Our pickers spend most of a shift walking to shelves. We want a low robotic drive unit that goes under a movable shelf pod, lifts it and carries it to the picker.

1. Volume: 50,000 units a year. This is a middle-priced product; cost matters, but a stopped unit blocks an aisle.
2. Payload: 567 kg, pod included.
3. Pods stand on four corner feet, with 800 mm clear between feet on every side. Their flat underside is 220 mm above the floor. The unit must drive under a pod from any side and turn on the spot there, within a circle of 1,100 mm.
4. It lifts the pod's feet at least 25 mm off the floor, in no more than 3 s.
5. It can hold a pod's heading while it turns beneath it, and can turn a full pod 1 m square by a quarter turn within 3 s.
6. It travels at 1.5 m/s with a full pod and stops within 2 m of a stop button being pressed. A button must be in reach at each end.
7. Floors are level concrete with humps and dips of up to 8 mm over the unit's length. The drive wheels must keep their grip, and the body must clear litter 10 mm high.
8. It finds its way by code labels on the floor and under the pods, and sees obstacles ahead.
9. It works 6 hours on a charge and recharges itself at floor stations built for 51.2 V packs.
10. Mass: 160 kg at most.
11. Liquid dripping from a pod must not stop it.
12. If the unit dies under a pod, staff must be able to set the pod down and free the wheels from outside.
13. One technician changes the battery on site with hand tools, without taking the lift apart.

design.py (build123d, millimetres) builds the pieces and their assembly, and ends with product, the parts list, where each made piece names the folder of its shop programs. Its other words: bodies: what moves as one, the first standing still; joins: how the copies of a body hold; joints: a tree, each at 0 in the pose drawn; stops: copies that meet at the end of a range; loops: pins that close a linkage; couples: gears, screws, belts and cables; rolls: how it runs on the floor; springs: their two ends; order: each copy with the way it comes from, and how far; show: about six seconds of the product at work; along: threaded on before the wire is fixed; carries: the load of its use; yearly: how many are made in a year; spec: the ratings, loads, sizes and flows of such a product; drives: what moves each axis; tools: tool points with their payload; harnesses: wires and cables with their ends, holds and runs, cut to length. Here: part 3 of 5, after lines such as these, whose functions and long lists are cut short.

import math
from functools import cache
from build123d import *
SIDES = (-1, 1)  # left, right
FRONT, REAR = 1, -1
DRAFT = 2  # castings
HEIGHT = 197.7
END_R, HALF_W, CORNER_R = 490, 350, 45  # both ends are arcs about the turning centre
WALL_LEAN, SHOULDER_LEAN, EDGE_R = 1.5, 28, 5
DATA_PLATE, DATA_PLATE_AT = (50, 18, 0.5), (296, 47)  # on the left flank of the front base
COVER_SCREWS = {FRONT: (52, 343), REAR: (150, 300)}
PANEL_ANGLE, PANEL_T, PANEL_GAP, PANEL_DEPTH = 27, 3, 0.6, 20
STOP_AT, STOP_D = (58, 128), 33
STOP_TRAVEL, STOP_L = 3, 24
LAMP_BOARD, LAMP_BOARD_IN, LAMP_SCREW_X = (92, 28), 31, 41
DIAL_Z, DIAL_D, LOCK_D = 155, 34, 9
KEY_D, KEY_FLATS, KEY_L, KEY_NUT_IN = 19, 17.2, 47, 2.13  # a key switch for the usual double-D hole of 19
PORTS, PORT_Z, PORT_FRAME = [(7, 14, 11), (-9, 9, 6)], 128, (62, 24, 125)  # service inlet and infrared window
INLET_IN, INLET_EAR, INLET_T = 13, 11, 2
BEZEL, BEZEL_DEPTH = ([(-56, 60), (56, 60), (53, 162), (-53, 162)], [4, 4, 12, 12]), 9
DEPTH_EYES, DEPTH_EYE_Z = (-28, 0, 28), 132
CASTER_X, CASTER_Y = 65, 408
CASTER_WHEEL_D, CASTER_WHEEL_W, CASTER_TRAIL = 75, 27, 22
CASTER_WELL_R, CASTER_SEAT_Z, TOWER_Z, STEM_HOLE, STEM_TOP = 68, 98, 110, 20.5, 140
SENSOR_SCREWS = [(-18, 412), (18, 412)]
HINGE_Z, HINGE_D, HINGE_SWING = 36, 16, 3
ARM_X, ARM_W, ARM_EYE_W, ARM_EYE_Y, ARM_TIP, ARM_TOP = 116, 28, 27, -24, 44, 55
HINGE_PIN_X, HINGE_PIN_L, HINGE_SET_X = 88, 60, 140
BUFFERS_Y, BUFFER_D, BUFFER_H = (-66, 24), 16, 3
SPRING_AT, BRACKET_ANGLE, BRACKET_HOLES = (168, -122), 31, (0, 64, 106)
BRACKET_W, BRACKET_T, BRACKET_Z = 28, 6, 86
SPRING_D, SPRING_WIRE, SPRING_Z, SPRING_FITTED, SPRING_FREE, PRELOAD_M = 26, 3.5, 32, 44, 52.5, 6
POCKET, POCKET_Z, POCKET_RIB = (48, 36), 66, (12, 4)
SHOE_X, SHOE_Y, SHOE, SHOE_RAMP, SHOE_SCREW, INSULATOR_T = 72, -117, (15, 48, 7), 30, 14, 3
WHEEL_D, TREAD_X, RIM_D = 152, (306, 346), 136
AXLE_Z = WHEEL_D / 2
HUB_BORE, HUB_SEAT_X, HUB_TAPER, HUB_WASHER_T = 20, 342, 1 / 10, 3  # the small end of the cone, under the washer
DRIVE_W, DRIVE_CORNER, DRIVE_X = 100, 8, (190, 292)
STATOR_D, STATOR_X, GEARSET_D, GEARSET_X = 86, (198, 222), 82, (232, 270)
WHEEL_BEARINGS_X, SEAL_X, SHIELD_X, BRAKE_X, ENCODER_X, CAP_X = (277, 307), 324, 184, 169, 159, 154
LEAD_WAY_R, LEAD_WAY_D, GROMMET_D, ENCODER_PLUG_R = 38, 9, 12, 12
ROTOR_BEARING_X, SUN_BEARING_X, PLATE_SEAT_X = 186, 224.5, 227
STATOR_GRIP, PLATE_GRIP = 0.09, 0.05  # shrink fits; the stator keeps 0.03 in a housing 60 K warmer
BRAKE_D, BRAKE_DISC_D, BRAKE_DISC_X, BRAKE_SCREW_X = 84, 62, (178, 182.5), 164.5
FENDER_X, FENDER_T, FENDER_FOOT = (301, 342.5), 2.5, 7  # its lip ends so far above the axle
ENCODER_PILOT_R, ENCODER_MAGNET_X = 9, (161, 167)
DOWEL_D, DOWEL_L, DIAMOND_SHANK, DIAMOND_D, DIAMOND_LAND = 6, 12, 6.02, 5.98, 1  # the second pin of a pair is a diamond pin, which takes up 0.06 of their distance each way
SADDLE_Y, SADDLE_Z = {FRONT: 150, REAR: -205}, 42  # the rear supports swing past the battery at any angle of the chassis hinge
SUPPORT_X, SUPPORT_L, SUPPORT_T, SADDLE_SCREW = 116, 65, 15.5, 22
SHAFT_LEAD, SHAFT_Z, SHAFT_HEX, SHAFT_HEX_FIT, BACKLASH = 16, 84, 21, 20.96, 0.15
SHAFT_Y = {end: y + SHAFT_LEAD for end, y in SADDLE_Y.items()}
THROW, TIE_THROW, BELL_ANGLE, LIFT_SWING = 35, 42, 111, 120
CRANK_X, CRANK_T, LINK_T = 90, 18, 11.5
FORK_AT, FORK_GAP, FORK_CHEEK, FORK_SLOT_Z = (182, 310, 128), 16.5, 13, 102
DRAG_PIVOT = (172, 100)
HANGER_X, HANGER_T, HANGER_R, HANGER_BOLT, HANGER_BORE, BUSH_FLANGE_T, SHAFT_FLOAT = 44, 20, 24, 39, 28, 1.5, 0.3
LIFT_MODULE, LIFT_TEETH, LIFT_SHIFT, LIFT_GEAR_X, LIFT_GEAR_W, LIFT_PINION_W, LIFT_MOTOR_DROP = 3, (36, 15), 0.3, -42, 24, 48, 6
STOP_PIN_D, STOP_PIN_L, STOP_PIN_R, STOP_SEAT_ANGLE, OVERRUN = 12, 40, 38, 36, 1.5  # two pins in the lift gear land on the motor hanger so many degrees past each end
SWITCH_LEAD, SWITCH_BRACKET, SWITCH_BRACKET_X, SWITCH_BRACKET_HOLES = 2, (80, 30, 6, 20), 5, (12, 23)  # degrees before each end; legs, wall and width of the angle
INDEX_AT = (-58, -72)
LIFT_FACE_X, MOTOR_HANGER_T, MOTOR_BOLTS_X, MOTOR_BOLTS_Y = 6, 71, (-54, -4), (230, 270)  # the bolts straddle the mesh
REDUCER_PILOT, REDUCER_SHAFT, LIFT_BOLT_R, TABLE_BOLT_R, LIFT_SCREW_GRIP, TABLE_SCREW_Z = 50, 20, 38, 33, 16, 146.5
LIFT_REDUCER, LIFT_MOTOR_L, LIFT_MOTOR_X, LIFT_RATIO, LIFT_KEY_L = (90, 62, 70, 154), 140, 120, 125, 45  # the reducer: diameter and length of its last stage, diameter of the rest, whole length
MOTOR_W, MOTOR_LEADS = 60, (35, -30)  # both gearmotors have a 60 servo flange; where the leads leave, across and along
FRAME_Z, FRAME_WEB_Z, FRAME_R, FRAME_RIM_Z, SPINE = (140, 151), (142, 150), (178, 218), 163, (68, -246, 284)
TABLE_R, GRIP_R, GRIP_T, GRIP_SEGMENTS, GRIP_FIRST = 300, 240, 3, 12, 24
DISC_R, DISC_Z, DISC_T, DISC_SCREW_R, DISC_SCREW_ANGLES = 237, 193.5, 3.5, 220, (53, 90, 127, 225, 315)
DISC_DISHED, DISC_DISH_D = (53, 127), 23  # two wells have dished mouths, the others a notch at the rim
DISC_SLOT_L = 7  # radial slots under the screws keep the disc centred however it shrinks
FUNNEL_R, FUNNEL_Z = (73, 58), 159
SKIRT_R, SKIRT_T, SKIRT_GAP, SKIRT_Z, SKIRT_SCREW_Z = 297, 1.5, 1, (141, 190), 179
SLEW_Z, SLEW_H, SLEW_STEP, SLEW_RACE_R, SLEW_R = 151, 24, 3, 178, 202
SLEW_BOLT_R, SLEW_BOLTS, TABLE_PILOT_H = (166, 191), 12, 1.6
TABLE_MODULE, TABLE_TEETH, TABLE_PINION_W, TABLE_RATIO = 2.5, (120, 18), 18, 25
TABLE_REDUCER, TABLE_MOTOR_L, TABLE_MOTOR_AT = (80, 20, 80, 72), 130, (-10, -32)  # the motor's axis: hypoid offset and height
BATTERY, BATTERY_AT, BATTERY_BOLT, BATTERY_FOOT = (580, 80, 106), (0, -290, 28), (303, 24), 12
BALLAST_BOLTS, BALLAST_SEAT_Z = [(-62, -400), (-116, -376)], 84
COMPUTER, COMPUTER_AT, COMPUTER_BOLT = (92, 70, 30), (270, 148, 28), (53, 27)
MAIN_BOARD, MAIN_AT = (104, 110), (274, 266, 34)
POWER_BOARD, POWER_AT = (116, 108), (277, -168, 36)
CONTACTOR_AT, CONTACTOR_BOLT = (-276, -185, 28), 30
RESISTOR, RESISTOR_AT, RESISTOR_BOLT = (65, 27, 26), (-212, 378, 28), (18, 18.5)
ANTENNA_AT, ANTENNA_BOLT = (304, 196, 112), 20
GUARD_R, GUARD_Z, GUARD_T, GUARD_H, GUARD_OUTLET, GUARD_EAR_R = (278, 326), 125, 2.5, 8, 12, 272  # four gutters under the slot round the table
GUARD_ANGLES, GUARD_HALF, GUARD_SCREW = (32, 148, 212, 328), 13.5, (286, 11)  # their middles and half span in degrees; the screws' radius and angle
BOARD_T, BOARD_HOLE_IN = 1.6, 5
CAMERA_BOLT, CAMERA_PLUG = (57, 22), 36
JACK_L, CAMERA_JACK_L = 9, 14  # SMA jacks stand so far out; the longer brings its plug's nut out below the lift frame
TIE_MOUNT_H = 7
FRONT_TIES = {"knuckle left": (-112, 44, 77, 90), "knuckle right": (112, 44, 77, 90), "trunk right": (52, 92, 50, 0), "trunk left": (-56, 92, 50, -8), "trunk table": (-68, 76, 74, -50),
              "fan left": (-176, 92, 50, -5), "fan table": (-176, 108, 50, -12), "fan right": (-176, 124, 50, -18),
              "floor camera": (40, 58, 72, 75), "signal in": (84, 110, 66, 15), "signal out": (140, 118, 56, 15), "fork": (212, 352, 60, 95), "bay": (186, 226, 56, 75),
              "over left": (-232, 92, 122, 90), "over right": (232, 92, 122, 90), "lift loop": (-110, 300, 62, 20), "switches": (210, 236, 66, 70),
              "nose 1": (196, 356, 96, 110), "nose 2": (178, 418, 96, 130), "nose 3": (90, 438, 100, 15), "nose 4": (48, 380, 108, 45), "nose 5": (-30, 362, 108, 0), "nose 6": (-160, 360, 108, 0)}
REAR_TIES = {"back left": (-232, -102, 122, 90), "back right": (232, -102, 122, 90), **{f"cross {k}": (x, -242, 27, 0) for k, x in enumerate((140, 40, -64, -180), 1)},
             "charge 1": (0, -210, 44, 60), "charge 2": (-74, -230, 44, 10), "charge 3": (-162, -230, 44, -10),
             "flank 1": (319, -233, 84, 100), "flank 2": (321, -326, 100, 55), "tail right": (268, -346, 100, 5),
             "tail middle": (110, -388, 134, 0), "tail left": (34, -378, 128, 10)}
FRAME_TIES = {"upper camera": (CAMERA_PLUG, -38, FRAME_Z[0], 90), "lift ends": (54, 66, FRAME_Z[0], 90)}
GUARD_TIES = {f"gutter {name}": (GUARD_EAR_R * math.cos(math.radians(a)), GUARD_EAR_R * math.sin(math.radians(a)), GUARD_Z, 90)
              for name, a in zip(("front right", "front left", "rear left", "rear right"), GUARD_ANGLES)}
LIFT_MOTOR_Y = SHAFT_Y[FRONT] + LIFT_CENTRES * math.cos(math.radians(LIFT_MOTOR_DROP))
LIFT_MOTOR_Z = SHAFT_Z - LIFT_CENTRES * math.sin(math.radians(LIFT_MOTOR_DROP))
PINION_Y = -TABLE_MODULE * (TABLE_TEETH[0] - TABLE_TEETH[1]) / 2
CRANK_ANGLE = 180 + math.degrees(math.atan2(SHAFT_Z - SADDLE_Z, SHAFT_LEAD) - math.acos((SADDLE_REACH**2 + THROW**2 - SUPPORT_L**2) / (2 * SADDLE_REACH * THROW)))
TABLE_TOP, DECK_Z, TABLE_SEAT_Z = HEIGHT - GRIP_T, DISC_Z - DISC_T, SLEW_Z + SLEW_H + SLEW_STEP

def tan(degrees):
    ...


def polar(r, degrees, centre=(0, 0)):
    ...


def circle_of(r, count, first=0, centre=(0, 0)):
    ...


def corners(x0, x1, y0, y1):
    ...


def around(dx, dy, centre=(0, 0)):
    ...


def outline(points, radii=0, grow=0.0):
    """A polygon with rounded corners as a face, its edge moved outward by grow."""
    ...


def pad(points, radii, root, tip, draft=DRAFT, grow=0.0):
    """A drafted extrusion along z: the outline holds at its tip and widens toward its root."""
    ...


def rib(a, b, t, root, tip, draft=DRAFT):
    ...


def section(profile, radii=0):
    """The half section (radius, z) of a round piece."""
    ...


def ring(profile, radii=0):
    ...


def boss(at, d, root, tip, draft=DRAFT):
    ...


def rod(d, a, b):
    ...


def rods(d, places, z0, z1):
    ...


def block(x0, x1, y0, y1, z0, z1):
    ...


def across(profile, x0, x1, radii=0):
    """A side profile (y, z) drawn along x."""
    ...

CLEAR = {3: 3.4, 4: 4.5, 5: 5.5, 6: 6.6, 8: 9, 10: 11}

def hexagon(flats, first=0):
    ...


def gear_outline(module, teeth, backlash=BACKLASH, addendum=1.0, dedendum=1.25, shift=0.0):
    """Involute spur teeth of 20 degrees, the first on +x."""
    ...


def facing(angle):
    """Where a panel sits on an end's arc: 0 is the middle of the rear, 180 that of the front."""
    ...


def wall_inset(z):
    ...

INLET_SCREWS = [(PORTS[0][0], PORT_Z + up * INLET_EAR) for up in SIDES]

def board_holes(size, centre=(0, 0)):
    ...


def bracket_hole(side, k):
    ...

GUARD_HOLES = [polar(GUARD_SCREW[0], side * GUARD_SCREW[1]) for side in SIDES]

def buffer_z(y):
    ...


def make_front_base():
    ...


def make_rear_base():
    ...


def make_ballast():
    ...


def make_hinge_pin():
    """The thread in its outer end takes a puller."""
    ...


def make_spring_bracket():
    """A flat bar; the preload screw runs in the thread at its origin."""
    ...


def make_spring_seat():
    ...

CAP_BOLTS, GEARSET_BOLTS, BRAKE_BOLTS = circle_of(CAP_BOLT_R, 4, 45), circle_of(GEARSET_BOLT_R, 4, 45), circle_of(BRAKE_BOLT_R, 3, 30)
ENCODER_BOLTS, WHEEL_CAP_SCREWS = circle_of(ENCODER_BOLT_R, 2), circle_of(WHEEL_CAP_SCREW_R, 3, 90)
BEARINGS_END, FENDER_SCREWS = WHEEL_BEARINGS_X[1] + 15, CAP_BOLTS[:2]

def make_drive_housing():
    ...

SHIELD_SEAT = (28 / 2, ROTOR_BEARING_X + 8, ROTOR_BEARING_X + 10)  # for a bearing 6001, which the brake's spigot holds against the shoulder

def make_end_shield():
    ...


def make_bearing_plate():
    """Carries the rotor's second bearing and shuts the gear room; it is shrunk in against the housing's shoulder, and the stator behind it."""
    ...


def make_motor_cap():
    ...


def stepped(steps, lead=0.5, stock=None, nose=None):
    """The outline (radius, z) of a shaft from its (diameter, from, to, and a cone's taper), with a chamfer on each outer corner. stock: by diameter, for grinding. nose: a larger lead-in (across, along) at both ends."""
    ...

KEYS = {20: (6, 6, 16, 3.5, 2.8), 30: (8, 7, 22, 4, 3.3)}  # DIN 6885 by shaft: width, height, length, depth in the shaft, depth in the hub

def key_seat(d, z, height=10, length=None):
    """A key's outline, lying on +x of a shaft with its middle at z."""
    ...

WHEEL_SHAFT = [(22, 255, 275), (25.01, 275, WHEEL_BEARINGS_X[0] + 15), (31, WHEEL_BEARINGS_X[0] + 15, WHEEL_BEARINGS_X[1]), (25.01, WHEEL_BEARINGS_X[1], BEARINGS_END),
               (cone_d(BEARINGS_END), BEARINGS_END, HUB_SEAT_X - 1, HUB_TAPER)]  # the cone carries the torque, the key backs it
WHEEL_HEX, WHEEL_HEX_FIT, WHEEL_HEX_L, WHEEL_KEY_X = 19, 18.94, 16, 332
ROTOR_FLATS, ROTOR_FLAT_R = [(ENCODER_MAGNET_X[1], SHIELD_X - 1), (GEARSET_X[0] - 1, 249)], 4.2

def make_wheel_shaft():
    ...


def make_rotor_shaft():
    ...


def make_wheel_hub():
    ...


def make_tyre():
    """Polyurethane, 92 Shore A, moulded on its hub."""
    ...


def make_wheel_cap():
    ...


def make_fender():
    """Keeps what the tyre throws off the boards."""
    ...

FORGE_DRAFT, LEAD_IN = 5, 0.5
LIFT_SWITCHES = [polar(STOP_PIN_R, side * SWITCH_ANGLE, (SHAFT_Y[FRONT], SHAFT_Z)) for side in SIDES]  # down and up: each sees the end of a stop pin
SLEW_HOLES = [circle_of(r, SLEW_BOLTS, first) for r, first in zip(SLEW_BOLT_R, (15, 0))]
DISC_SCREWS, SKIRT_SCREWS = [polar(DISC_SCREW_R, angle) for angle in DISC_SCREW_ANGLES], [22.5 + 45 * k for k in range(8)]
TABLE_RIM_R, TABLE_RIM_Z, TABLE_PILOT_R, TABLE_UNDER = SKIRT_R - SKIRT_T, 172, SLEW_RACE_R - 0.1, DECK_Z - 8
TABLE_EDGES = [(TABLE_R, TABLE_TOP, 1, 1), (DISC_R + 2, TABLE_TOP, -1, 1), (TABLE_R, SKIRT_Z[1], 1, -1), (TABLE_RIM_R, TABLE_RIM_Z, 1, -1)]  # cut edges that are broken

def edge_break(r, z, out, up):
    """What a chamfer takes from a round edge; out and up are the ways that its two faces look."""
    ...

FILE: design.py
def table_casting(stock=0.0):
    """Parted at the top of its rim."""
    top, seat = TABLE_TOP + stock, TABLE_SEAT_Z - stock
    with BuildPart() as part:
        revolve(section([(FUNNEL_R[0] + 4.3, TABLE_UNDER), (FUNNEL_R[0] + 4, DECK_Z), (DISC_R + 1, DECK_Z), (DISC_R + 2 + stock / 5, top), (TABLE_R + stock, top), (TABLE_R + 0.8 * stock, SKIRT_Z[1] - stock),
                         (TABLE_RIM_R + 1.4 * stock, SKIRT_Z[1] - stock), (TABLE_RIM_R + stock, TABLE_RIM_Z), (TABLE_RIM_R - 8, TABLE_RIM_Z), (TABLE_RIM_R - 8.6, TABLE_TOP - 9), (DISC_R + 12, TABLE_TOP - 9),
                         (DISC_R + 2, TABLE_UNDER), (TABLE_PILOT_R + 6, TABLE_UNDER), (TABLE_PILOT_R + 5, seat - TABLE_PILOT_H), (TABLE_PILOT_R - 0.9 * stock, seat - TABLE_PILOT_H), (TABLE_PILOT_R - stock, seat),
                         (155 + 2 * stock, seat), (147, TABLE_UNDER)], [0] * 9 + [4] + [0] * 8), Axis.Z)
        add([rib(polar(FRAME_R[1] + 6, a), polar(TABLE_RIM_R - 5, a), 7, TABLE_TOP - 8, TABLE_RIM_Z + 1) for a in range(0, 360, 30)])
        add([boss(at, 28, TABLE_UNDER + 1, TABLE_RIM_Z + 4, 5) for at in DISC_SCREWS])
    return part.part


def make_table_plate():
    with BuildPart() as part:
        add(table_casting())
        add([edge_break(*edge) for edge in TABLE_EDGES], mode=Mode.SUBTRACT)
        with Locations([(x, y, DECK_Z) for x, y in SLEW_HOLES[0]]):
            CounterBoreHole(CLEAR[8] / 2, 8, 5, 14)
        with Locations([(x, y, DECK_Z) for x, y in DISC_SCREWS]):
            CounterBoreHole(5 / 2, 10, DISC_T, 16)
        add([rod(4, (*polar(TABLE_RIM_R - 10, a), SKIRT_SCREW_Z), (*polar(TABLE_R, a), SKIRT_SCREW_Z)) for a in SKIRT_SCREWS] + rods(6, [INDEX_AT], TABLE_UNDER, DECK_Z), mode=Mode.SUBTRACT)
    return part.part


def make_skirt():
    """A rolled band whose ends meet on +x."""
    with BuildPart() as part:
        revolve(section(corners(TABLE_RIM_R, SKIRT_R, *SKIRT_Z)), Axis.Z)
        add([block(0, TABLE_R, -SKIRT_GAP / 2, SKIRT_GAP / 2, *SKIRT_Z)] + [rod(CLEAR[4], (*polar(TABLE_RIM_R - 2, a), SKIRT_SCREW_Z), (*polar(TABLE_R, a), SKIRT_SCREW_Z)) for a in SKIRT_SCREWS], mode=Mode.SUBTRACT)
    return part.part


def make_grip_ring():
    with BuildPart() as part:
        revolve(section(corners(GRIP_R, TABLE_R - 0.5, TABLE_TOP, HEIGHT)), Axis.Z)
        with BuildSketch(Plane.XY.offset(HEIGHT)):
            with PolarLocations((GRIP_R + TABLE_R) / 2, GRIP_SEGMENTS, GRIP_FIRST):
                Rectangle(TABLE_R - GRIP_R + 4, 2.5)
        extrude(amount=-0.8, mode=Mode.SUBTRACT)
    return part.part


def disc_body(depth):
    """All under the inner disc's top face, its funnel and its screw wells, less depth."""
    wide, narrow = FUNNEL_R
    body = ring([(narrow + 0.9 * depth, FUNNEL_Z), (wide - 2 + 0.6 * depth, DISC_Z - depth), (DISC_R + 10, DISC_Z - depth), (DISC_R + 10, FUNNEL_Z)], [0, 6 - depth, 0, 0])
    return body.cut(*[boss(at, 13 + 1.6 * depth, DISC_Z + 1, DECK_Z - depth, 4) for at in DISC_SCREWS])


def make_inner_disc():
    label = [(72, 70), (72, 164), (0, 194), (-72, 164), (-72, 70), (0, 106)]
    with BuildPart() as part:
        add(disc_body(0) & boss((0, 0), 2 * DISC_R, FUNNEL_Z, DISC_Z + 1, 1))
        add(disc_body(DISC_T), mode=Mode.SUBTRACT)
        with BuildSketch(Plane.XY.offset(DECK_Z)):
            with Locations([Rot(0, 0, a) * Pos(DISC_SCREW_R, 0) for a in DISC_SCREW_ANGLES]):
                SlotOverall(DISC_SLOT_L, CLEAR[5])
        extrude(amount=-DISC_T, mode=Mode.SUBTRACT)
        dish = ring([(0, DISC_Z - 1.6), (6, DISC_Z - 1.6), (DISC_DISH_D / 2, DISC_Z - 0.5), (DISC_DISH_D / 2 + 0.1, DISC_Z), (0, DISC_Z)])
        notch = pad(around(3.5, 1.5, (DISC_R - 5, 0)), 1, DISC_Z + 1, DISC_Z - 0.8, 5)
        add([Rot(0, 0, a) * (Pos(DISC_SCREW_R, 0) * dish if a in DISC_DISHED else notch) for a in DISC_SCREW_ANGLES], mode=Mode.SUBTRACT)
        add([pad(label, [3, 6, 170, 6, 3, 100], DISC_Z - 0.5, DISC_Z, 0), ring([(190.5, DISC_Z), (191, DISC_Z - 0.5), (193, DISC_Z - 0.5), (193.5, DISC_Z)])], mode=Mode.SUBTRACT)
    return part.part


# ---------------------------------------------------------------- boards

def board(size, holes):
    with BuildPart() as part:
        with BuildSketch():
            RectangleRounded(*size, 3)
            with Locations(holes):
                Circle(3.2 / 2, mode=Mode.SUBTRACT)
        extrude(amount=BOARD_T)
    return part.part


def make_main_board():
    return board(MAIN_BOARD, board_holes(MAIN_BOARD))


def make_power_board():
    return board(POWER_BOARD, board_holes(POWER_BOARD))


def make_drip_guard():
    """A gutter between the slot round the table and the electrics, which also keeps the harnesses from the skirt. It drains at the inner corners, where only floor lies below."""
    (inner, outer), t, lean = GUARD_R, GUARD_T, GUARD_H * tan(DRAFT)
    with BuildPart() as part:
        revolve(section([(inner, 0), (outer, 0), (outer - lean, GUARD_H), (outer - t + lean, GUARD_H), (outer - t, t), (inner + t, t), (inner + t - lean, GUARD_H), (inner + lean, GUARD_H)], [0] * 4 + [1, 1, 0, 0]), Axis.Z)
        add([rib(polar(inner + GUARD_OUTLET, side * GUARD_HALF), polar(outer - 1, side * GUARD_HALF), 2 * (t - lean), 1, GUARD_H) for side in SIDES])
        add(pad([(0, 0), *(polar(2 * outer, side * GUARD_HALF) for side in SIDES)], 0, 0, GUARD_H), mode=Mode.INTERSECT)
        add(pad(corners(GUARD_EAR_R - 7, inner + 1, -7, 7), [6, 0, 0, 6], 0, t))  # for a tie mount below
        add([boss(at, CLEAR[4], t, 0) for at in GUARD_HOLES] + [boss((GUARD_EAR_R, 0), 5, t, 0, 0.5)], mode=Mode.SUBTRACT)
    return part.part


def make_lamp_board():
    return board(LAMP_BOARD, [(side * LAMP_SCREW_X, 0) for side in SIDES])


# ---------------------------------------------------------------- bought: standard parts

def tube(bore, outside, z0, z1):
    with BuildPart() as part:
        revolve(section(corners(bore / 2, outside / 2, z0, z1)), Axis.Z)
    return part.part


def socket_screw(m, length, head, key):
    top = head[-1][1]
    with BuildPart() as part:
        revolve(section([(0, -length), (m / 2 - 0.4, -length), (m / 2, 0.4 - length), *head, (0, top)]), Axis.Z)
        add(pad(hexagon(key), 0, top - 0.4 * m, top, 0), mode=Mode.SUBTRACT)
    return part.part


def cap_screw(m, length):
    """ISO 4762"""
    r = {3: 5.5, 4: 7, 5: 8.5, 6: 10, 8: 13, 10: 16}[m] / 2
    return socket_screw(m, length, [(m / 2, 0), (r, 0), (r, 0.9 * m), (0.9 * r, m)], 0.8 * m)


def button_screw(m, length):
    """ISO 7380"""
    r = {4: 7.6, 5: 9.5, 6: 10.5, 8: 14}[m] / 2
    return socket_screw(m, length, [(m / 2, 0), (r, 0), (r, 0.08 * m), (0.9 * r, 0.22 * m), (0.45 * r, 0.55 * m)], 0.6 * m)


def tapping_screw():
    """ISO 7049 ST2.9 x 9.5"""
    with BuildPart() as part:
        revolve(section([(0, -9.5), (0.3, -9.5), (1.45, -7.2), (1.45, 0), (2.75, 0), (2.75, 1.4), (1.8, 2.4), (0, 2.4)]), Axis.Z)
    return part.part


def sunk_screw(m, length):
    """ISO 10642"""
    return socket_screw(m, length, [(m / 2, -0.62 * m), (1.12 * m, 0)], 0.6 * m)


def shoulder_screw(d, length, m, thread):
    """ISO 7379; the shoulder seats on z = 0."""
    r, head = d / 2 - 0.02, 0.75 * d
    return socket_screw(m, thread, [(m / 2, 0), (r - 0.3, 0), (r, 0.5), (r, length), (head, length), (head, length + m - 2), (head - 1, length + m - 1)], d / 2)


def nut(m, flats, high):
    with BuildPart() as part:
        extrude(outline(hexagon(flats)), high)
        Hole(m / 2)
    return part.part


BEARINGS = {6205: (25, 33.6, 52, 15), 6001: (12, 17.1, 28, 8), 6901: (12, 15.8, 24, 6), 4907: (35, 42, 55, 20)}


def bearing(number, z=0):
    bore, race, outside, width = BEARINGS[number]
    return tube(bore, race, z, z + width), tube(race + 0.6, outside, z, z + width)


def lined_bush(bore, outside, z0, z1, flange=None):
    """ISO 3547, chamfered inside and out; flange: its diameter and thickness, on z1."""
    r, big, c = bore / 2, outside / 2, 0.3
    top = z1 + flange[1] if flange else z1
    end = [(big, z1), (flange[0] / 2, z1), (flange[0] / 2, top)] if flange else [(big, z1 - 2 * c), (big - c, z1)]
    with BuildPart() as part:
        revolve(section([(r, z0 + c), (r + c, z0), (big - c, z0), (big, z0 + 2 * c), *end, (r + c, top), (r, top - c)]), Axis.Z)
    return part.part


def make_stop_pin():
    """ISO 8734"""
    with BuildPart() as part:
        revolve(section(stepped([(STOP_PIN_D + 0.02, 0, STOP_PIN_L)])), Axis.Z)
    return part.part


def make_diamond_pin():
    """Its shank, below z = 0, is pressed in; its head bears on two lands, toward +x and -x."""
    r, head, half, land = DIAMOND_SHANK / 2, DIAMOND_D / 2, DOWEL_L / 2, DIAMOND_LAND / 2
    waist = land + head * tan(30)
    with BuildPart() as part:
        revolve(section([(0, -half), (r - LEAD_IN, -half), (r, LEAD_IN - half), (r, 0), (head, 0), (head, half - LEAD_IN), (head - LEAD_IN, half), (0, half)]), Axis.Z)
        with BuildSketch():
            Circle(DOWEL_D)
            Polygon((head, -land), (head, land), (0, waist), (-head, land), (-head, -land), (0, -waist), align=None, mode=Mode.SUBTRACT)
        extrude(amount=half, mode=Mode.SUBTRACT)
    return part.part


def make_buffer():
    with BuildPart() as part:
        revolve(section([(0, -BUFFER_H), (0.42 * BUFFER_D, -BUFFER_H), (BUFFER_D / 2, 0), (0, 0)]), Axis.Z)
    return part.part


def make_spring():
    """The room that its coils take"""
    return tube(SPRING_D - 2 * SPRING_WIRE, SPRING_D, 0, SPRING_FITTED)


FORK_W = FORK_GAP + 2 * FORK_CHEEK + 1


def make_fork_pin():
    with BuildPart() as part:
        revolve(section([(0, 4), (11, 4), (12, 3), (12, 0), (7.98, 0), (7.98, -FORK_W), (6, -FORK_W), (6, -FORK_W - 1.35), (7.98, -FORK_W - 1.35), (7.98, -FORK_W - 4), (7, -FORK_W - 5), (0, -FORK_W - 5)]), Axis.Z)
    return part.part


def key(d, length=None):
    with BuildPart() as part:
        add(key_seat(d, 0, KEYS[d][1], length))
    return part.part

def make_grommet():
    with BuildPart() as part:
        revolve(section([(3.3, -1.5), (7.5, -1.5), (7.5, 0), (GROMMET_D / 2, 0), (GROMMET_D / 2, 2.5), (7, 2.5), (6.4, 4), (3.3, 4)]), Axis.Z)
    return part.part


def make_data_plate():
    with BuildPart() as part:
        with BuildSketch():
            RectangleRounded(*DATA_PLATE[:2], 2)
        extrude(amount=DATA_PLATE[2])
    return part.part


def make_tie_mount():
    """The bundle lies along x on its bridge. The barbs of its stem, which bite in a hole of 5, are left off"""
    with BuildPart() as part:
        Box(12, 9, TIE_MOUNT_H, align=(Align.CENTER, Align.CENTER, Align.MIN))
        add(block(-3, 3, -5, 5, TIE_MOUNT_H - 4.5, TIE_MOUNT_H - 2), mode=Mode.SUBTRACT)
        add(rod(5.08, (0, 0, -6), (0, 0, 0)))
    return part.part


# ---------------------------------------------------------------- bought: casters, drives and slewing ring

def make_caster_stem():
    seat = CASTER_SEAT_Z
    with BuildPart() as part:
        revolve(section([(0, 77), (17, 77), (17, 80), (12, 80), (12, 90), (31, 90), (31, seat - 3), (29, seat), (10, seat), (10, STEM_TOP - 1), (9, STEM_TOP), (0, STEM_TOP)]), Axis.Z)
    return part.part


def make_caster_fork():
    y, z, inside = -CASTER_TRAIL, CASTER_WHEEL_D / 2, CASTER_WHEEL_W + 0.8
    with BuildPart() as part:
        revolve(section(corners(12.05, 34, 80.1, 90), [0, 0, 3, 0]), Axis.Z)
        add([across([(12, 82), (-13, 82), (y - 14, z - 9), (y + 8, z - 15)], side * inside, side * (inside + 3), [0, 0, 9, 9]) for side in SIDES])
        add(rod(12, (-inside, y, z), (inside, y, z)))
        add([across(circle_of(9, 6, 0, (y, z)), side * (inside + 3), side * (inside + 9)) for side in SIDES])
    return part.part


def make_caster_wheel():
    with BuildPart() as part:
        revolve(section(corners(6.03, CASTER_WHEEL_D / 2, 0.3, 0.3 + CASTER_WHEEL_W), [0, 7, 7, 0]), Axis.Z)
    return part.part


def make_wheel_stator():
    (z0, z1), r = STATOR_X, (STATOR_D + STATOR_GRIP) / 2
    with BuildPart() as part:
        revolve(section([(27.5, z0), (29, z0), (29, z0 - 5), (41, z0 - 5), (41, z0), (r, z0), (r, z1), (37, z1), (37, z1 + 5), (29, z1 + 5), (29, z1), (27.5, z1)],
                        [0, 0, 2, 2, 0, 0, 0, 0, 2, 2, 0, 0]), Axis.Z)
    return part.part


def on_flat(outside, z0, z1):
    """A hub whose bore fits the rotor shaft's flat."""
    with BuildPart() as part:
        add(rod(outside, (0, 0, z0), (0, 0, z1)))
        add(rod(10.02, (0, 0, z0), (0, 0, z1)) & block(-6, ROTOR_FLAT_R + 0.02, -6, 6, z0, z1), mode=Mode.SUBTRACT)
    return part.part


def make_gear_case():
    (z0, z1), spigot = GEARSET_X, WHEEL_BEARINGS_X[0] - 0.2  # leaves the bearings their end float
    with BuildPart() as part:
        revolve(section([(11.05, z0), (GEARSET_D / 2 - 0.02, z0), (GEARSET_D / 2 - 0.02, z1 - 1), (GEARSET_D / 2 - 1, z1), (25.97, z1), (25.97, spigot), (21.05, spigot), (21.05, 251), (11.05, 251)]), Axis.Z)
        add(rods(CLEAR[5], GEARSET_BOLTS, z0, z1) + rods(9.5, GEARSET_BOLTS, z0, z0 + 5.5), mode=Mode.SUBTRACT)
    return part.part


def make_planet_carrier():
    with BuildPart() as part:
        add(rod(42, (0, 0, 251.2), (0, 0, WHEEL_SHAFT[0][1] + WHEEL_HEX_L - 0.2)))
        add(pad(hexagon(WHEEL_HEX + 0.04), 0, WHEEL_SHAFT[0][1] - 0.5, 280, 0), mode=Mode.SUBTRACT)
    return part.part


def make_brake_magnet():
    """Centred by a spigot in the bearing's seat; a second one, in the recess of its back, centres the encoder. The motor's leads pass in a groove of its rim."""
    spigot, r, room, (z0, z1) = SHIELD_SEAT[0] - 0.02, BRAKE_D / 2, BRAKE_DISC_D / 2 + 0.8, BRAKE_DISC_X
    with BuildPart() as part:
        revolve(section([(6, BRAKE_X - 1.5), (ENCODER_PILOT_R, BRAKE_X - 1.5), (ENCODER_PILOT_R, BRAKE_X), (18.5, BRAKE_X), (18.5, ENCODER_X), (r, ENCODER_X), (r, SHIELD_X), (spigot, SHIELD_X),
                         (spigot, ROTOR_BEARING_X), (11.5, ROTOR_BEARING_X), (11.5, SHIELD_X), (6, SHIELD_X), (6, z1 + 0.15), (room, z1 + 0.15), (room, z0 - 0.15), (6, z0 - 0.15)]), Axis.Z)
        add(rods(CLEAR[4], BRAKE_BOLTS, ENCODER_X, SHIELD_X) + rods(7.6, BRAKE_BOLTS, ENCODER_X, BRAKE_SCREW_X) + rods(3, ENCODER_BOLTS, BRAKE_X, BRAKE_X + 7), mode=Mode.SUBTRACT)
        add(pad(corners(-11, 11, LEAD_WAY_R - 5, r + 5), 2, ENCODER_X, SHIELD_X, 0), mode=Mode.SUBTRACT)
    return part.part


PLUGS = {"Micro-Fit 2x2": (6.9, 6.9, 6), "Micro-Fit 2x3": (9.9, 6.9, 6), "Micro-Fit 2x4": (12.9, 6.9, 6), "Mini-Fit 2x3": (13.8, 9.6, 9),
         "XT30": (10.2, 5.2, 6), "XT60": (15.5, 8.2, 8), "XT90": (21, 10, 10),
         "JST XH 2": (7.3, 5.7, 5), "JST XH 4": (12.3, 5.7, 5), "JST PH 4": (9.8, 4.5, 4.5), "SMA": (8, 8, 4)}  # across, across, goes in
LEFTWARD, RIGHTWARD, BACKWARD, FORWARD, DOWN, UP = (-1, 0, 0), (1, 0, 0), (0, -1, 0), (0, 1, 0), (0, 0, -1), (0, 0, 1)
SOCKETS = {  # plug, mouth and way out, on each bought unit
    "Encoder": {"data": ("JST PH 4", (0, ENCODER_PLUG_R, CAP_X - 1), DOWN)},
    "Servo drive": {"right": ("Mini-Fit 2x3", (34, -73, 12), BACKWARD), "right data": ("Micro-Fit 2x3", (34, -73, 28), BACKWARD),
                    "table": ("Mini-Fit 2x3", (8, -73, 12), BACKWARD), "table data": ("Micro-Fit 2x4", (8, -73, 28), BACKWARD),
                    "left": ("Mini-Fit 2x3", (-18, -73, 12), BACKWARD), "left data": ("Micro-Fit 2x2", (-18, -73, 28), BACKWARD),
                    "lift": ("Mini-Fit 2x3", (53, 10, 24), RIGHTWARD), "lift data": ("Micro-Fit 2x2", (53, -12, 24), RIGHTWARD),
                    "supply": ("XT90", (14, -16, 39), UP), "brakes": ("JST XH 2", (38, 0, 39), UP), "control": ("Micro-Fit 2x4", (14, 54, 39), UP), "resistor": ("XT30", (0, 73, 27), FORWARD)},
    "Computer": {**{name: ("SMA", (-COMPUTER[0] / 2 - JACK_L, y, 20), LEFTWARD) for name, y in [("floor", -15), ("upper", 0), ("depth", 15)]}, "link": ("Micro-Fit 2x2", (30, 10, 33), UP),
                 "radio": ("SMA", (38, -14, COMPUTER[2] + JACK_L), UP)},
    "Antenna": {"feed": ("SMA", (0, -6 - JACK_L, 12), BACKWARD)},
    "Key switch": {"contacts": ("Micro-Fit 2x3", (0, 0, -KEY_L), DOWN)},
    "Service inlet": {"outside": ("XT30", (PORTS[0][0], PORT_Z, -2.9), UP), "inside": ("XT30", (PORTS[0][0], PORT_Z, -2 * INLET_IN), DOWN)},
    "Battery": {"main": ("XT90", (268, 43, 76), FORWARD), "data": ("Micro-Fit 2x3", (236, 43, 76), FORWARD), "charge": ("XT60", (-262, 43, 60), FORWARD)},  # all outside the table's rim
    "Stop switch": {"contacts": ("JST PH 4", (0, 0, -STOP_L), DOWN)},
    "Contactor": {"coil": ("JST XH 2", (0, -24, 20), BACKWARD)},
    "Code camera": {"video": ("SMA", (CAMERA_PLUG, 0, -CAMERA_JACK_L), DOWN)},
    "Depth camera": {"video": ("SMA", (-45 - JACK_L, DEPTH_EYE_Z, -30), LEFTWARD)},
    "Dock sensor": {"bus": ("JST XH 4", (-16, 132, -67), DOWN)}}


def socket_row(out):
    return FORWARD if out[0] else RIGHTWARD


def sockets(unit):
    """The shrouds of a unit's sockets, and their hollows."""
    shrouds, hollow = [], []
    for plug, at, out in SOCKETS[unit].values():
        w, h, deep = (v / 2 + 0.2 for v in PLUGS[plug])
        plane = Plane(at, x_dir=socket_row(out), z_dir=out)
        if plug == "SMA":
            shrouds.append(plane * rod(6.35, (0, 0, -CAMERA_JACK_L - 1), (0, 0, 0)))
            continue
        room = block(-w, w, -h, h, -2 * deep, 0)
        shrouds.append(plane * block(-w - 1, w + 1, -h - 1, h + 1, -7, 0))
        hollow.append(plane * (room.cut(*rods(h, [(side * 0.45 * w, 0) for side in SIDES], -12, -0.5)) if plug.startswith("XT") else room))
    return shrouds, hollow


def unit(name, solids, holes=()):
    shrouds, hollow = sockets(name)
    with BuildPart() as part:
        add([*solids, *shrouds])
        add([*hollow, *holes], mode=Mode.SUBTRACT)
    return part.part


def make_encoder():
    body = ring([(0, ENCODER_X), (18, ENCODER_X), (18, BRAKE_X), (ENCODER_PILOT_R + 0.03, BRAKE_X), (ENCODER_PILOT_R + 0.03, BRAKE_X - 2.6), (4.6, BRAKE_X - 2.6), (4.6, ENCODER_X + 1.5), (0, ENCODER_X + 1.5)])
    return unit("Encoder", [body], rods(CLEAR[3], ENCODER_BOLTS, ENCODER_X, BRAKE_X) + rods(6.2, ENCODER_BOLTS, ENCODER_X, ENCODER_X + 3))


# A motor's face lies on z = 0 against its reducer's angle head, and its lead box on +x
LIFT_MOTOR = Plane((-LIFT_REDUCER[2] / 2, 0, LIFT_FACE_X - LIFT_MOTOR_X), x_dir=UP, z_dir=RIGHTWARD).location
TABLE_MOTOR = Plane((TABLE_MOTOR_AT[0], TABLE_REDUCER[2] / 2, TABLE_MOTOR_AT[1]), x_dir=LEFTWARD, z_dir=BACKWARD).location
OUTPUT_R = 24  # the gears inside a reducer are drawn as one drum


def reducer_case(size, bolt_r, motor):
    d, barrel, head, length = size
    with BuildPart() as part:
        add([rod(d, (0, 0, -barrel), (0, 0, 0)), rod(REDUCER_PILOT - 0.04, (0, 0, 0), (0, 0, 4)), rod(head, (0, 0, -length), (0, 0, -barrel))])
        add(motor * pad(around(MOTOR_W / 2, MOTOR_W / 2), 7, 0, head / 2, 0))
        revolve(section([(0, 4), (12.55, 4), (12.55, -9.9), (OUTPUT_R + 0.1, -9.9), (OUTPUT_R + 0.1, 11.9 - length), (0, 11.9 - length)]), Axis.Z, mode=Mode.SUBTRACT)
        add(rods(6, circle_of(bolt_r, 4, 45), -14, 0) + [motor * rod(14.1, (0, 0, 0), (0, 0, head / 2))], mode=Mode.SUBTRACT)
    return part.part


def reducer_output(size, shoulder, seat, key_length=None):
    end = shoulder + seat - 0.5
    with BuildPart() as part:
        revolve(section(stepped([(2 * OUTPUT_R, 12 - size[3], -10), (25, -10, shoulder), (REDUCER_SHAFT - 0.02, shoulder, end)])), Axis.Z)
        add([key_seat(REDUCER_SHAFT, shoulder + seat / 2, length=key_length), rod(8, (0, 0, end - 19), (0, 0, end))], mode=Mode.SUBTRACT)
    return part.part


def servo_rotor(length, reducer):
    with BuildPart() as part:
        revolve(section(stepped([(14, 4 - length, 60 - length), (32, 60 - length, -14), (14, -14, reducer[2] / 2 - OUTPUT_R - 0.3)])), Axis.Z)
    return part.part


def servo_case(length):
    """The last 60 of its length hold brake and encoder."""
    half, (across_to, along) = MOTOR_W / 2, MOTOR_LEADS
    with BuildPart() as part:
        add([pad(around(half, half), 7, -length, 0, 0), block(half - 1, across_to + 5, -12, 12, along, along + 22)])
        revolve(section(stepped([(14.1, 3.5 - length, 59.9 - length), (33, 59.9 - length, -13.9), (14.1, -13.9, 1)], 0.1)), Axis.Z, mode=Mode.SUBTRACT)
    return part.part


def raceway(play):
    """The row of balls between the slewing ring's two rings, drawn as a rib"""
    z = SLEW_Z + (SLEW_H + SLEW_STEP) / 2
    return [(SLEW_RACE_R + play, z - 5), (SLEW_RACE_R + 4 + play, z), (SLEW_RACE_R + play, z + 5)]


def make_slewing_outer():
    top = SLEW_Z + SLEW_H
    with BuildPart() as part:
        revolve(section([(SLEW_RACE_R - 0.1, SLEW_Z), *raceway(-0.1), (SLEW_RACE_R - 0.1, top), (SLEW_R - 0.05, top), (SLEW_R - 0.05, SLEW_Z + 1), (SLEW_R - 1, SLEW_Z)]), Axis.Z)
        with Locations([(x, y, top) for x, y in SLEW_HOLES[1]]):
            CounterBoreHole(CLEAR[8] / 2, 7.25, 9)
    return part.part


def make_slewing_inner():
    low, r = SLEW_Z + SLEW_STEP, SLEW_RACE_R - 0.15
    with BuildPart() as part:
        revolve(section([(140, low), (r, low), *raceway(-0.15), (r, TABLE_SEAT_Z - 0.6), (r - 0.6, TABLE_SEAT_Z), (156, TABLE_SEAT_Z), (156, low + TABLE_PINION_W), (140, low + TABLE_PINION_W)]), Axis.Z)
        extrude(Pos(0, 0, low) * gear_outline(TABLE_MODULE, TABLE_TEETH[0], -0.15, 1.25, 0.9), SLEW_H, dir=UP, mode=Mode.SUBTRACT)
        add(rods(8, SLEW_HOLES[0], TABLE_SEAT_Z - 17, TABLE_SEAT_Z), mode=Mode.SUBTRACT)
    return part.part


# ---------------------------------------------------------------- bought: supply, controls and sensors

def make_battery():
    length, w, h = BATTERY
    lugs = pad(around(BATTERY_BOLT[0] + 9, w / 2 - 6), 6, BATTERY_FOOT, BATTERY_FOOT + 4, 0)
    grips = [block(side * (length / 2 - 1), side * (length / 2 + 20), -16, 16, h - 14, h - 2).cut(block(side * length / 2, side * (length / 2 + 16), -12, 12, 0, h)) for side in SIDES]  # lifting loops
    return unit("Battery", [pad(around(length / 2, w / 2), 5, 0, h, 0), lugs, *grips], rods(CLEAR[6], around(*BATTERY_BOLT), 0, h))


def make_key_switch():
    """Its bezel lies on z = 0."""
    neck = rod(KEY_D, (0, 0, -12), (0, 0, 0)) & block(-KEY_FLATS / 2, KEY_FLATS / 2, -KEY_D, KEY_D, -12, 0)
    bezel = ring([(0, 0), (12, 0), (11, 1.5), (LOCK_D / 2 + 0.5, 1.5), (LOCK_D / 2 + 0.5, 0.5), (LOCK_D / 2, 0.5), (LOCK_D / 2, 1.5), (0, 1.5)])
    return unit("Key switch", [neck, bezel, rod(17, (0, 0, 3 - KEY_L), (0, 0, -12))], [block(-0.8, 0.8, -3.5, 3.5, -10, 2)])


def port_nose(k, back):
    x, w, h = PORTS[k]
    return pad(around(w / 2 - 0.3, h / 2 - 0.3, (x, PORT_Z)), 1.5, back, -2.9, 0)


def make_service_inlet():
    (x, w, _), back = PORTS[0], -INLET_IN - INLET_T
    flange = pad(around(w / 2 - 0.3, INLET_EAR + 3.5, (x, PORT_Z)), 5, back, -INLET_IN, 0)
    return unit("Service inlet", [port_nose(0, 3 - 2 * INLET_IN), flange], rods(3.2, INLET_SCREWS, back, -INLET_IN))


def make_antenna():
    return unit("Antenna", [pad(around(ANTENNA_BOLT + 6, 8), 5, 0, 3, 0), pad(around(11, 6), 5, 0, 58)], rods(CLEAR[4], [(side * ANTENNA_BOLT, 0) for side in SIDES], 0, 3))


def make_braking_resistor():
    length, w, h = RESISTOR
    with BuildPart() as part:
        add([pad(around(length / 2, RESISTOR_BOLT[1] + 5), 2, 0, 3, 0), across(corners(-w / 2, w / 2, 0, h), -length / 2, length / 2, [0, 0, 8, 8])])
        add(rods(CLEAR[4], around(*RESISTOR_BOLT), 0, 3), mode=Mode.SUBTRACT)
    return part.part


def cased(name, size, bolt):
    """A finned case on a plate with four holes."""
    w, length, h = size
    grooves = [block(x - 1.5, x + 1.5, -length / 2 + 8, length / 2 - 8, h - 4, h) for x in range(6 - w // 2, -4, 6)]
    return unit(name, [pad(around(w / 2, length / 2), 3, 0, h, 0), pad(around(bolt[0] + 6, bolt[1] + 7), 5, 0, 3, 0)], rods(CLEAR[5], around(*bolt), 0, 3) + grooves)


STUD_X, STUD_Z, STUD_WAYS = 11, 54, {-1: -70, 1: 0}  # the ways that the lugs point, in degrees


def make_contactor():
    studs = [(side * STUD_X, 0) for side in SIDES]
    nuts = [pad(circle_of(4.6, 6, 0, at), 0, STUD_Z + 1.2, STUD_Z + 5, 0) for at in studs]
    solids = [rod(42, (0, 0, 0), (0, 0, STUD_Z - 3)), pad(around(CONTACTOR_BOLT + 7, 10), 7, 0, 3, 0), *rods(11, studs, 40, STUD_Z), *rods(5, studs, 40, STUD_Z + 8), *nuts]
    return unit("Contactor", solids, rods(CLEAR[5], [(side * CONTACTOR_BOLT, 0) for side in SIDES], 0, 3))


def make_stud_cover():
    """Pushes on a stud's end, over nut and lug; the wire leaves along +x."""
    with BuildPart() as part:
        add([rod(15, (0, 0, -2), (0, 0, 10)), block(0, 13, -5.5, 5.5, -2, 9)])
        add([rod(12, (0, 0, -2), (0, 0, 5)), rod(4.94, (0, 0, 5), (0, 0, 8.5)), block(4, 13, -4, 4, -2, 7.5)], mode=Mode.SUBTRACT)
    return part.part


def make_code_camera():
    lens = ring([(0, 0), (11, 0), (11, 19), (8, 19), (7, 17.5), (0, 18.5)])
    return unit("Code camera", [pad(around(CAMERA_BOLT[0] + 6, 29), 6, 0, 3, 0), pad(around(42, 28), 8, 3, 13, 0), lens, *rods(4, around(20, 23), 13, 14.5)], rods(CLEAR[4], around(*CAMERA_BOLT), 0, 3))


SENSOR_FOOT_Z = SENSOR_SCREWS[0][1] - END_R


def nose_unit(name, solids):
    """A sensor on a foot beside a caster's dome, in a panel's coordinates."""
    foot = block(-26, 26, TOWER_Z, TOWER_Z + 4, SENSOR_FOOT_Z - 7, -40)
    return unit(name, [foot, *solids], [rod(CLEAR[5], (x, TOWER_Z, SENSOR_FOOT_Z), (x, TOWER_Z + 4, SENSOR_FOOT_Z)) for x, _ in SENSOR_SCREWS])


def make_depth_camera():
    face = -BEZEL_DEPTH - PANEL_T - 1
    eyes = rods(12, [(x, DEPTH_EYE_Z) for x in DEPTH_EYES], face, -BEZEL_DEPTH - 0.5)
    return nose_unit("Depth camera", [pad(around(45, 13, (0, DEPTH_EYE_Z)), 6, -44, face, 0), block(-20, 20, TOWER_Z + 1, DEPTH_EYE_Z, -48, -41), *eyes])


def make_dock_sensor():
    stalk, status_lamp = block(-26, -14, 140, 171, -52, -26), block(-26, 26, 170, 183, -52, -26)
    return nose_unit("Dock sensor", [pad(corners(-28, -2, TOWER_Z + 2, 141), 3, -64, -7, 0), stalk, status_lamp, port_nose(1, -7)])


def make_stop_switch():
    return unit("Stop switch", [ring([(0, 2 - STOP_L), (7.5, 2 - STOP_L), (7.5, -12), (8, -12), (8, 0), (STOP_D / 2, 0), (STOP_D / 2, 2), (12, 4), (4.05, 4), (4.05, -4), (5.6, -4), (5.6, -7 - STOP_TRAVEL), (0, -7 - STOP_TRAVEL)])])


def make_stop_button():
    with BuildPart() as part:
        revolve(section([(0, -7), (5.5, -7), (5.5, -4), (4, -4), (4, 7.5), (STOP_D / 2, 7.5), (STOP_D / 2, 14), (9, 16.5), (0, 17)], [0] * 6 + [3, 0, 0]), Axis.Z)
    return part.part


# ---------------------------------------------------------------- places

def outward(side, x, y, z, angle=0):
    """A piece's z points out to that side and its y up; then it is turned by angle about the robot's +x."""
    return Pos(side * x, y, z) * Rot(angle, 0, 0) * Plane((0, 0, 0), x_dir=(0, side, 0), z_dir=(side, 0, 0)).location


def heading(a, b):
    return math.degrees(math.atan2(b[1] - a[1], b[0] - a[0]))


def at_each(places, z, base=Location(), turn=Location()):
    return [base * Pos(x, y, z) * turn for x, y in places]


FLIP = Rot(180, 0, 0)
ENDS = (FRONT, REAR)
QUARTERS = [(end, side) for end in ENDS for side in SIDES]
COVER_SEATS = [(side * COVER_SCREWS[end][0], end * COVER_SCREWS[end][1]) for end, side in QUARTERS]
MODULES = [outward(side, 0, 0, AXLE_Z) for side in SIDES]
CASTERS = [Pos(-end * CASTER_X, end * CASTER_Y) for end in ENDS]
CONTROLS = [facing(180 + PANEL_ANGLE), facing(PANEL_ANGLE)]
STOPS = [panel * Pos(*STOP_AT, -PANEL_DEPTH) for panel in CONTROLS]
KEY_SWITCH = facing(0) * Pos(0, DIAL_Z, -wall_inset(DIAL_Z) - 1.2) * Rot(-WALL_LEAN, 0, 0)
STUDS = {side: Pos(*CONTACTOR_AT) * Pos(side * STUD_X, 0, STUD_Z) * Rot(0, 0, way) for side, way in STUD_WAYS.items()}
CAMERAS = [Pos(0, 0, POCKET_Z + 3) * FLIP, Pos(0, 0, FRAME_WEB_Z[1])]
LIFT_PIN = {end: polar(THROW, CRANK_ANGLE, (SHAFT_Y[end], SHAFT_Z)) for end in ENDS}
TIE_PIN = {end: polar(TIE_THROW, CRANK_ANGLE - BELL_ANGLE, (SHAFT_Y[end], SHAFT_Z)) for end in ENDS}
CROSS_SHAFTS = {end: outward(1, 0, SHAFT_Y[end], SHAFT_Z, CRANK_ANGLE) for end in ENDS}
SUPPORTS = [outward(1, side * SUPPORT_X, SADDLE_Y[end], SADDLE_Z, heading((SADDLE_Y[end], SADDLE_Z), LIFT_PIN[end])) for end, side in QUARTERS]
TIE_LINKS = [outward(1, side * (CRANK_X - 6), *TIE_PIN[REAR]) for side in SIDES]
DRAG_LINKS = [outward(1, side * FORK_AT[0], *DRAG_PIVOT, heading(DRAG_PIVOT, FORK_AT[1:])) for side in SIDES]
HANGER_PLACES = [outward(side, HANGER_X, SHAFT_Y[end], SHAFT_Z) for end, side in QUARTERS]
LIFT_SHOULDER, TABLE_SHOULDER = LIFT_FACE_X - (LIFT_GEAR_X + LIFT_GEAR_W + 1), SLEW_Z + SLEW_STEP - FRAME_Z[0]
PINION_ANGLE = 180 / LIFT_TEETH[1] - LIFT_MOTOR_DROP - (CRANK_ANGLE + LIFT_MOTOR_DROP) * LIFT_TEETH[0] / LIFT_TEETH[1]
LIFT_DRIVE, LIFT_OUTPUT = (outward(-1, -LIFT_FACE_X, LIFT_MOTOR_Y, LIFT_MOTOR_Z, angle) for angle in (0, PINION_ANGLE))
TABLE_DRIVE = Pos(0, PINION_Y, FRAME_Z[0])
TABLE_OUTPUT = TABLE_DRIVE * Rot(0, 0, -90)
SWITCH_L, SWITCH_GAP = 40, 1  # the gap is set by the thread and its nut
INDEX_FACE_Z, SWITCH_FACE_X = TABLE_UNDER - 6 - SWITCH_GAP, LIFT_GEAR_X + STOP_PIN_L + SWITCH_GAP
SWITCH_NUTS = [SWITCH_BRACKET_X + SWITCH_BRACKET[2] - SWITCH_FACE_X] * 2 + [INDEX_FACE_Z - 4 - FRAME_WEB_Z[1]]
LIFT_PINION = LIFT_OUTPUT * Pos(0, 0, LIFT_SHOULDER + LIFT_PINION_W) * FLIP
SWITCH_PLACES = [outward(1, SWITCH_FACE_X, y, z) for y, z in LIFT_SWITCHES] + [Pos(*INDEX_AT, INDEX_FACE_Z) * FLIP]
TIE_PLACES = {name: Pos(x, y, z) * Rot(0, 0, a) * (FLIP if name in FRAME_TIES | GUARD_TIES else Location()) for name, (x, y, z, a) in (FRONT_TIES | REAR_TIES | FRAME_TIES | GUARD_TIES).items()}
SHAFT_ENDS = [outward(side, CRANK_X + CRANK_T, SHAFT_Y[end], SHAFT_Z) for end, side in QUARTERS] + [TABLE_OUTPUT * Pos(0, 0, TABLE_SHOULDER + TABLE_PINION_W)]
PINION_END = LIFT_PINION * FLIP


def placed(places, piece):
    return [place * piece for place in places]


def in_modules(piece, places=((0, 0),), z=0, turn=Location()):
    return [module * Pos(x, y, z) * turn * piece for module in MODULES for x, y in places]


if __name__ == "__main__":
    wheel_bearing, rotor_bearing, sun_bearing, pinion_bearing = bearing(6205), bearing(6001), bearing(6901), bearing(4907)
    wheel_bearings = [module * Pos(0, 0, z) for module in MODULES for z in WHEEL_BEARINGS_X]
    springs = [bracket_hole(side, 0) for side in SIDES]
    shoes = [(side * SHOE_X, SHOE_Y) for side in SIDES]
    assembly = Compound(children=[
        Location() * make_front_base(),  # Front base-1
        Location() * make_rear_base(),  # Rear base-1
        outward(-1, HALF_W + wall_inset(DATA_PLATE_AT[1]), *DATA_PLATE_AT) * Rot(WALL_LEAN, 0, 0) * make_data_plate(),  # Data plate-1
        Location() * make_ballast(),  # Ballast-1
        *placed(at_each(BALLAST_BOLTS, BALLAST_SEAT_Z), cap_screw(8, 25)),  # Ballast bolt
        *placed([outward(side, HINGE_PIN_X, 0, HINGE_Z) for side in SIDES], make_hinge_pin()),  # Hinge pin
        *placed([outward(s, s * side * ARM_X + ARM_EYE_W / 2, 0, HINGE_Z) for side in SIDES for s in SIDES], lined_bush(16.02, 18.04, -12, 0, (24, 1))),  # Hinge bush
        *placed([Pos(side * HINGE_SET_X, 0, HINGE_Z + HINGE_D / 2 + 30) for side in SIDES], socket_screw(8, 30, [(4, 0)], 4)),  # Hinge set screw
        *placed([Pos(side * ARM_X, y, buffer_z(y)) * FLIP for side in SIDES for y in BUFFERS_Y], make_buffer()),  # Buffer
        *placed(at_each(springs, SPRING_Z), make_spring()),  # Spring
        *placed(at_each(springs, SPRING_Z + SPRING_FITTED), make_spring_seat()),  # Spring seat
        *placed([Pos(*bracket_hole(side, 0), BRACKET_Z) * Rot(0, 0, 90 + side * BRACKET_ANGLE) for side in SIDES], make_spring_bracket()),  # Spring bracket
        *placed(at_each([bracket_hole(side, k) for side in SIDES for k in (1, 2)], BRACKET_Z + BRACKET_T), button_screw(8, 20)),  # Bracket screw
        *placed(at_each(springs, SPRING_Z + SPRING_FITTED + 28), cap_screw(PRELOAD_M, 25)),  # Preload screw
        *placed(at_each(springs, BRACKET_Z + BRACKET_T), nut(PRELOAD_M, 10, 5.2)),  # Preload nut
        *placed(CASTERS, make_caster_stem()),  # Caster stem
        *placed(CASTERS, make_caster_fork()),  # Caster fork
        *placed([caster * outward(side, 0, -CASTER_TRAIL, CASTER_WHEEL_D / 2) for caster in CASTERS for side in SIDES], make_caster_wheel()),  # Caster wheel
        *placed([caster * Pos(0, 0, TOWER_Z) for caster in CASTERS], tube(21, 37, 0, 3)),  # Caster washer
        *placed([caster * Pos(0, 0, TOWER_Z + 3) for caster in CASTERS], nut(20, 30, 24)),  # Caster nut
        *in_modules(make_drive_housing()),  # Drive housing
        *in_modules(make_wheel_shaft()),  # Wheel shaft
        *placed(wheel_bearings, wheel_bearing[0]),  # Wheel bearing inner
        *placed(wheel_bearings, wheel_bearing[1]),  # Wheel bearing outer
        *in_modules(tube(35, 47, 0, 7), z=SEAL_X),  # Lip seal
        *in_modules(make_gear_case()),  # Ring gear case
        *in_modules(make_planet_carrier()),  # Planet carrier
        *in_modules(on_flat(22, GEARSET_X[0], 251)),  # Sun gear
        *in_modules(cap_screw(5, 45), GEARSET_BOLTS, GEARSET_X[0] + 5.5, FLIP),  # Gear set screw
        *in_modules(make_wheel_stator()),  # Wheel stator
        *in_modules(tube(20, 54, *STATOR_X)),  # Wheel rotor
        *in_modules(make_rotor_shaft()),  # Rotor shaft
        *in_modules(rotor_bearing[0], z=ROTOR_BEARING_X),  # Rotor bearing inner
        *in_modules(rotor_bearing[1], z=ROTOR_BEARING_X),  # Rotor bearing outer
        *in_modules(sun_bearing[0], z=SUN_BEARING_X),  # Sun bearing inner
        *in_modules(sun_bearing[1], z=SUN_BEARING_X),  # Sun bearing outer
        *in_modules(make_bearing_plate()),  # Bearing plate

        *in_modules(make_end_shield()),  # End shield
        *in_modules(make_brake_magnet()),  # Brake magnet
        *in_modules(on_flat(BRAKE_DISC_D, *BRAKE_DISC_X)),  # Brake disc
        *in_modules(cap_screw(4, 25), BRAKE_BOLTS, BRAKE_SCREW_X, FLIP),  # Brake screw
        *in_modules(make_encoder()),  # Encoder
        *in_modules(tube(5, 8, *ENCODER_MAGNET_X)),  # Encoder disc
        *in_modules(cap_screw(3, 12), ENCODER_BOLTS, ENCODER_X + 3, FLIP),  # Encoder screw
        *in_modules(make_motor_cap()),  # Motor cap
        *in_modules(make_grommet(), [(0, LEAD_WAY_R)], CAP_X),  # Grommet
        *in_modules(cap_screw(5, 20), CAP_BOLTS, SHIELD_X - 4, FLIP),  # Motor cap screw
        *in_modules(make_fender()),  # Fender
        *in_modules(button_screw(4, 10), FENDER_SCREWS, DRIVE_X[1] + FENDER_T),  # Fender screw
        *in_modules(key(HUB_BORE), z=WHEEL_KEY_X),  # Wheel key
        *in_modules(make_wheel_hub()),  # Wheel hub
        *in_modules(make_tyre()),  # Tyre
        *in_modules(make_wheel_cap()),  # Wheel cap
        *in_modules(sunk_screw(4, 10), WHEEL_CAP_SCREWS, TREAD_X[1]),  # Wheel cap screw
        *in_modules(tube(8.4, 25, 0, HUB_WASHER_T), z=HUB_SEAT_X),  # Hub washer
        *in_modules(button_screw(8, 16), z=HUB_SEAT_X + HUB_WASHER_T),  # Hub screw
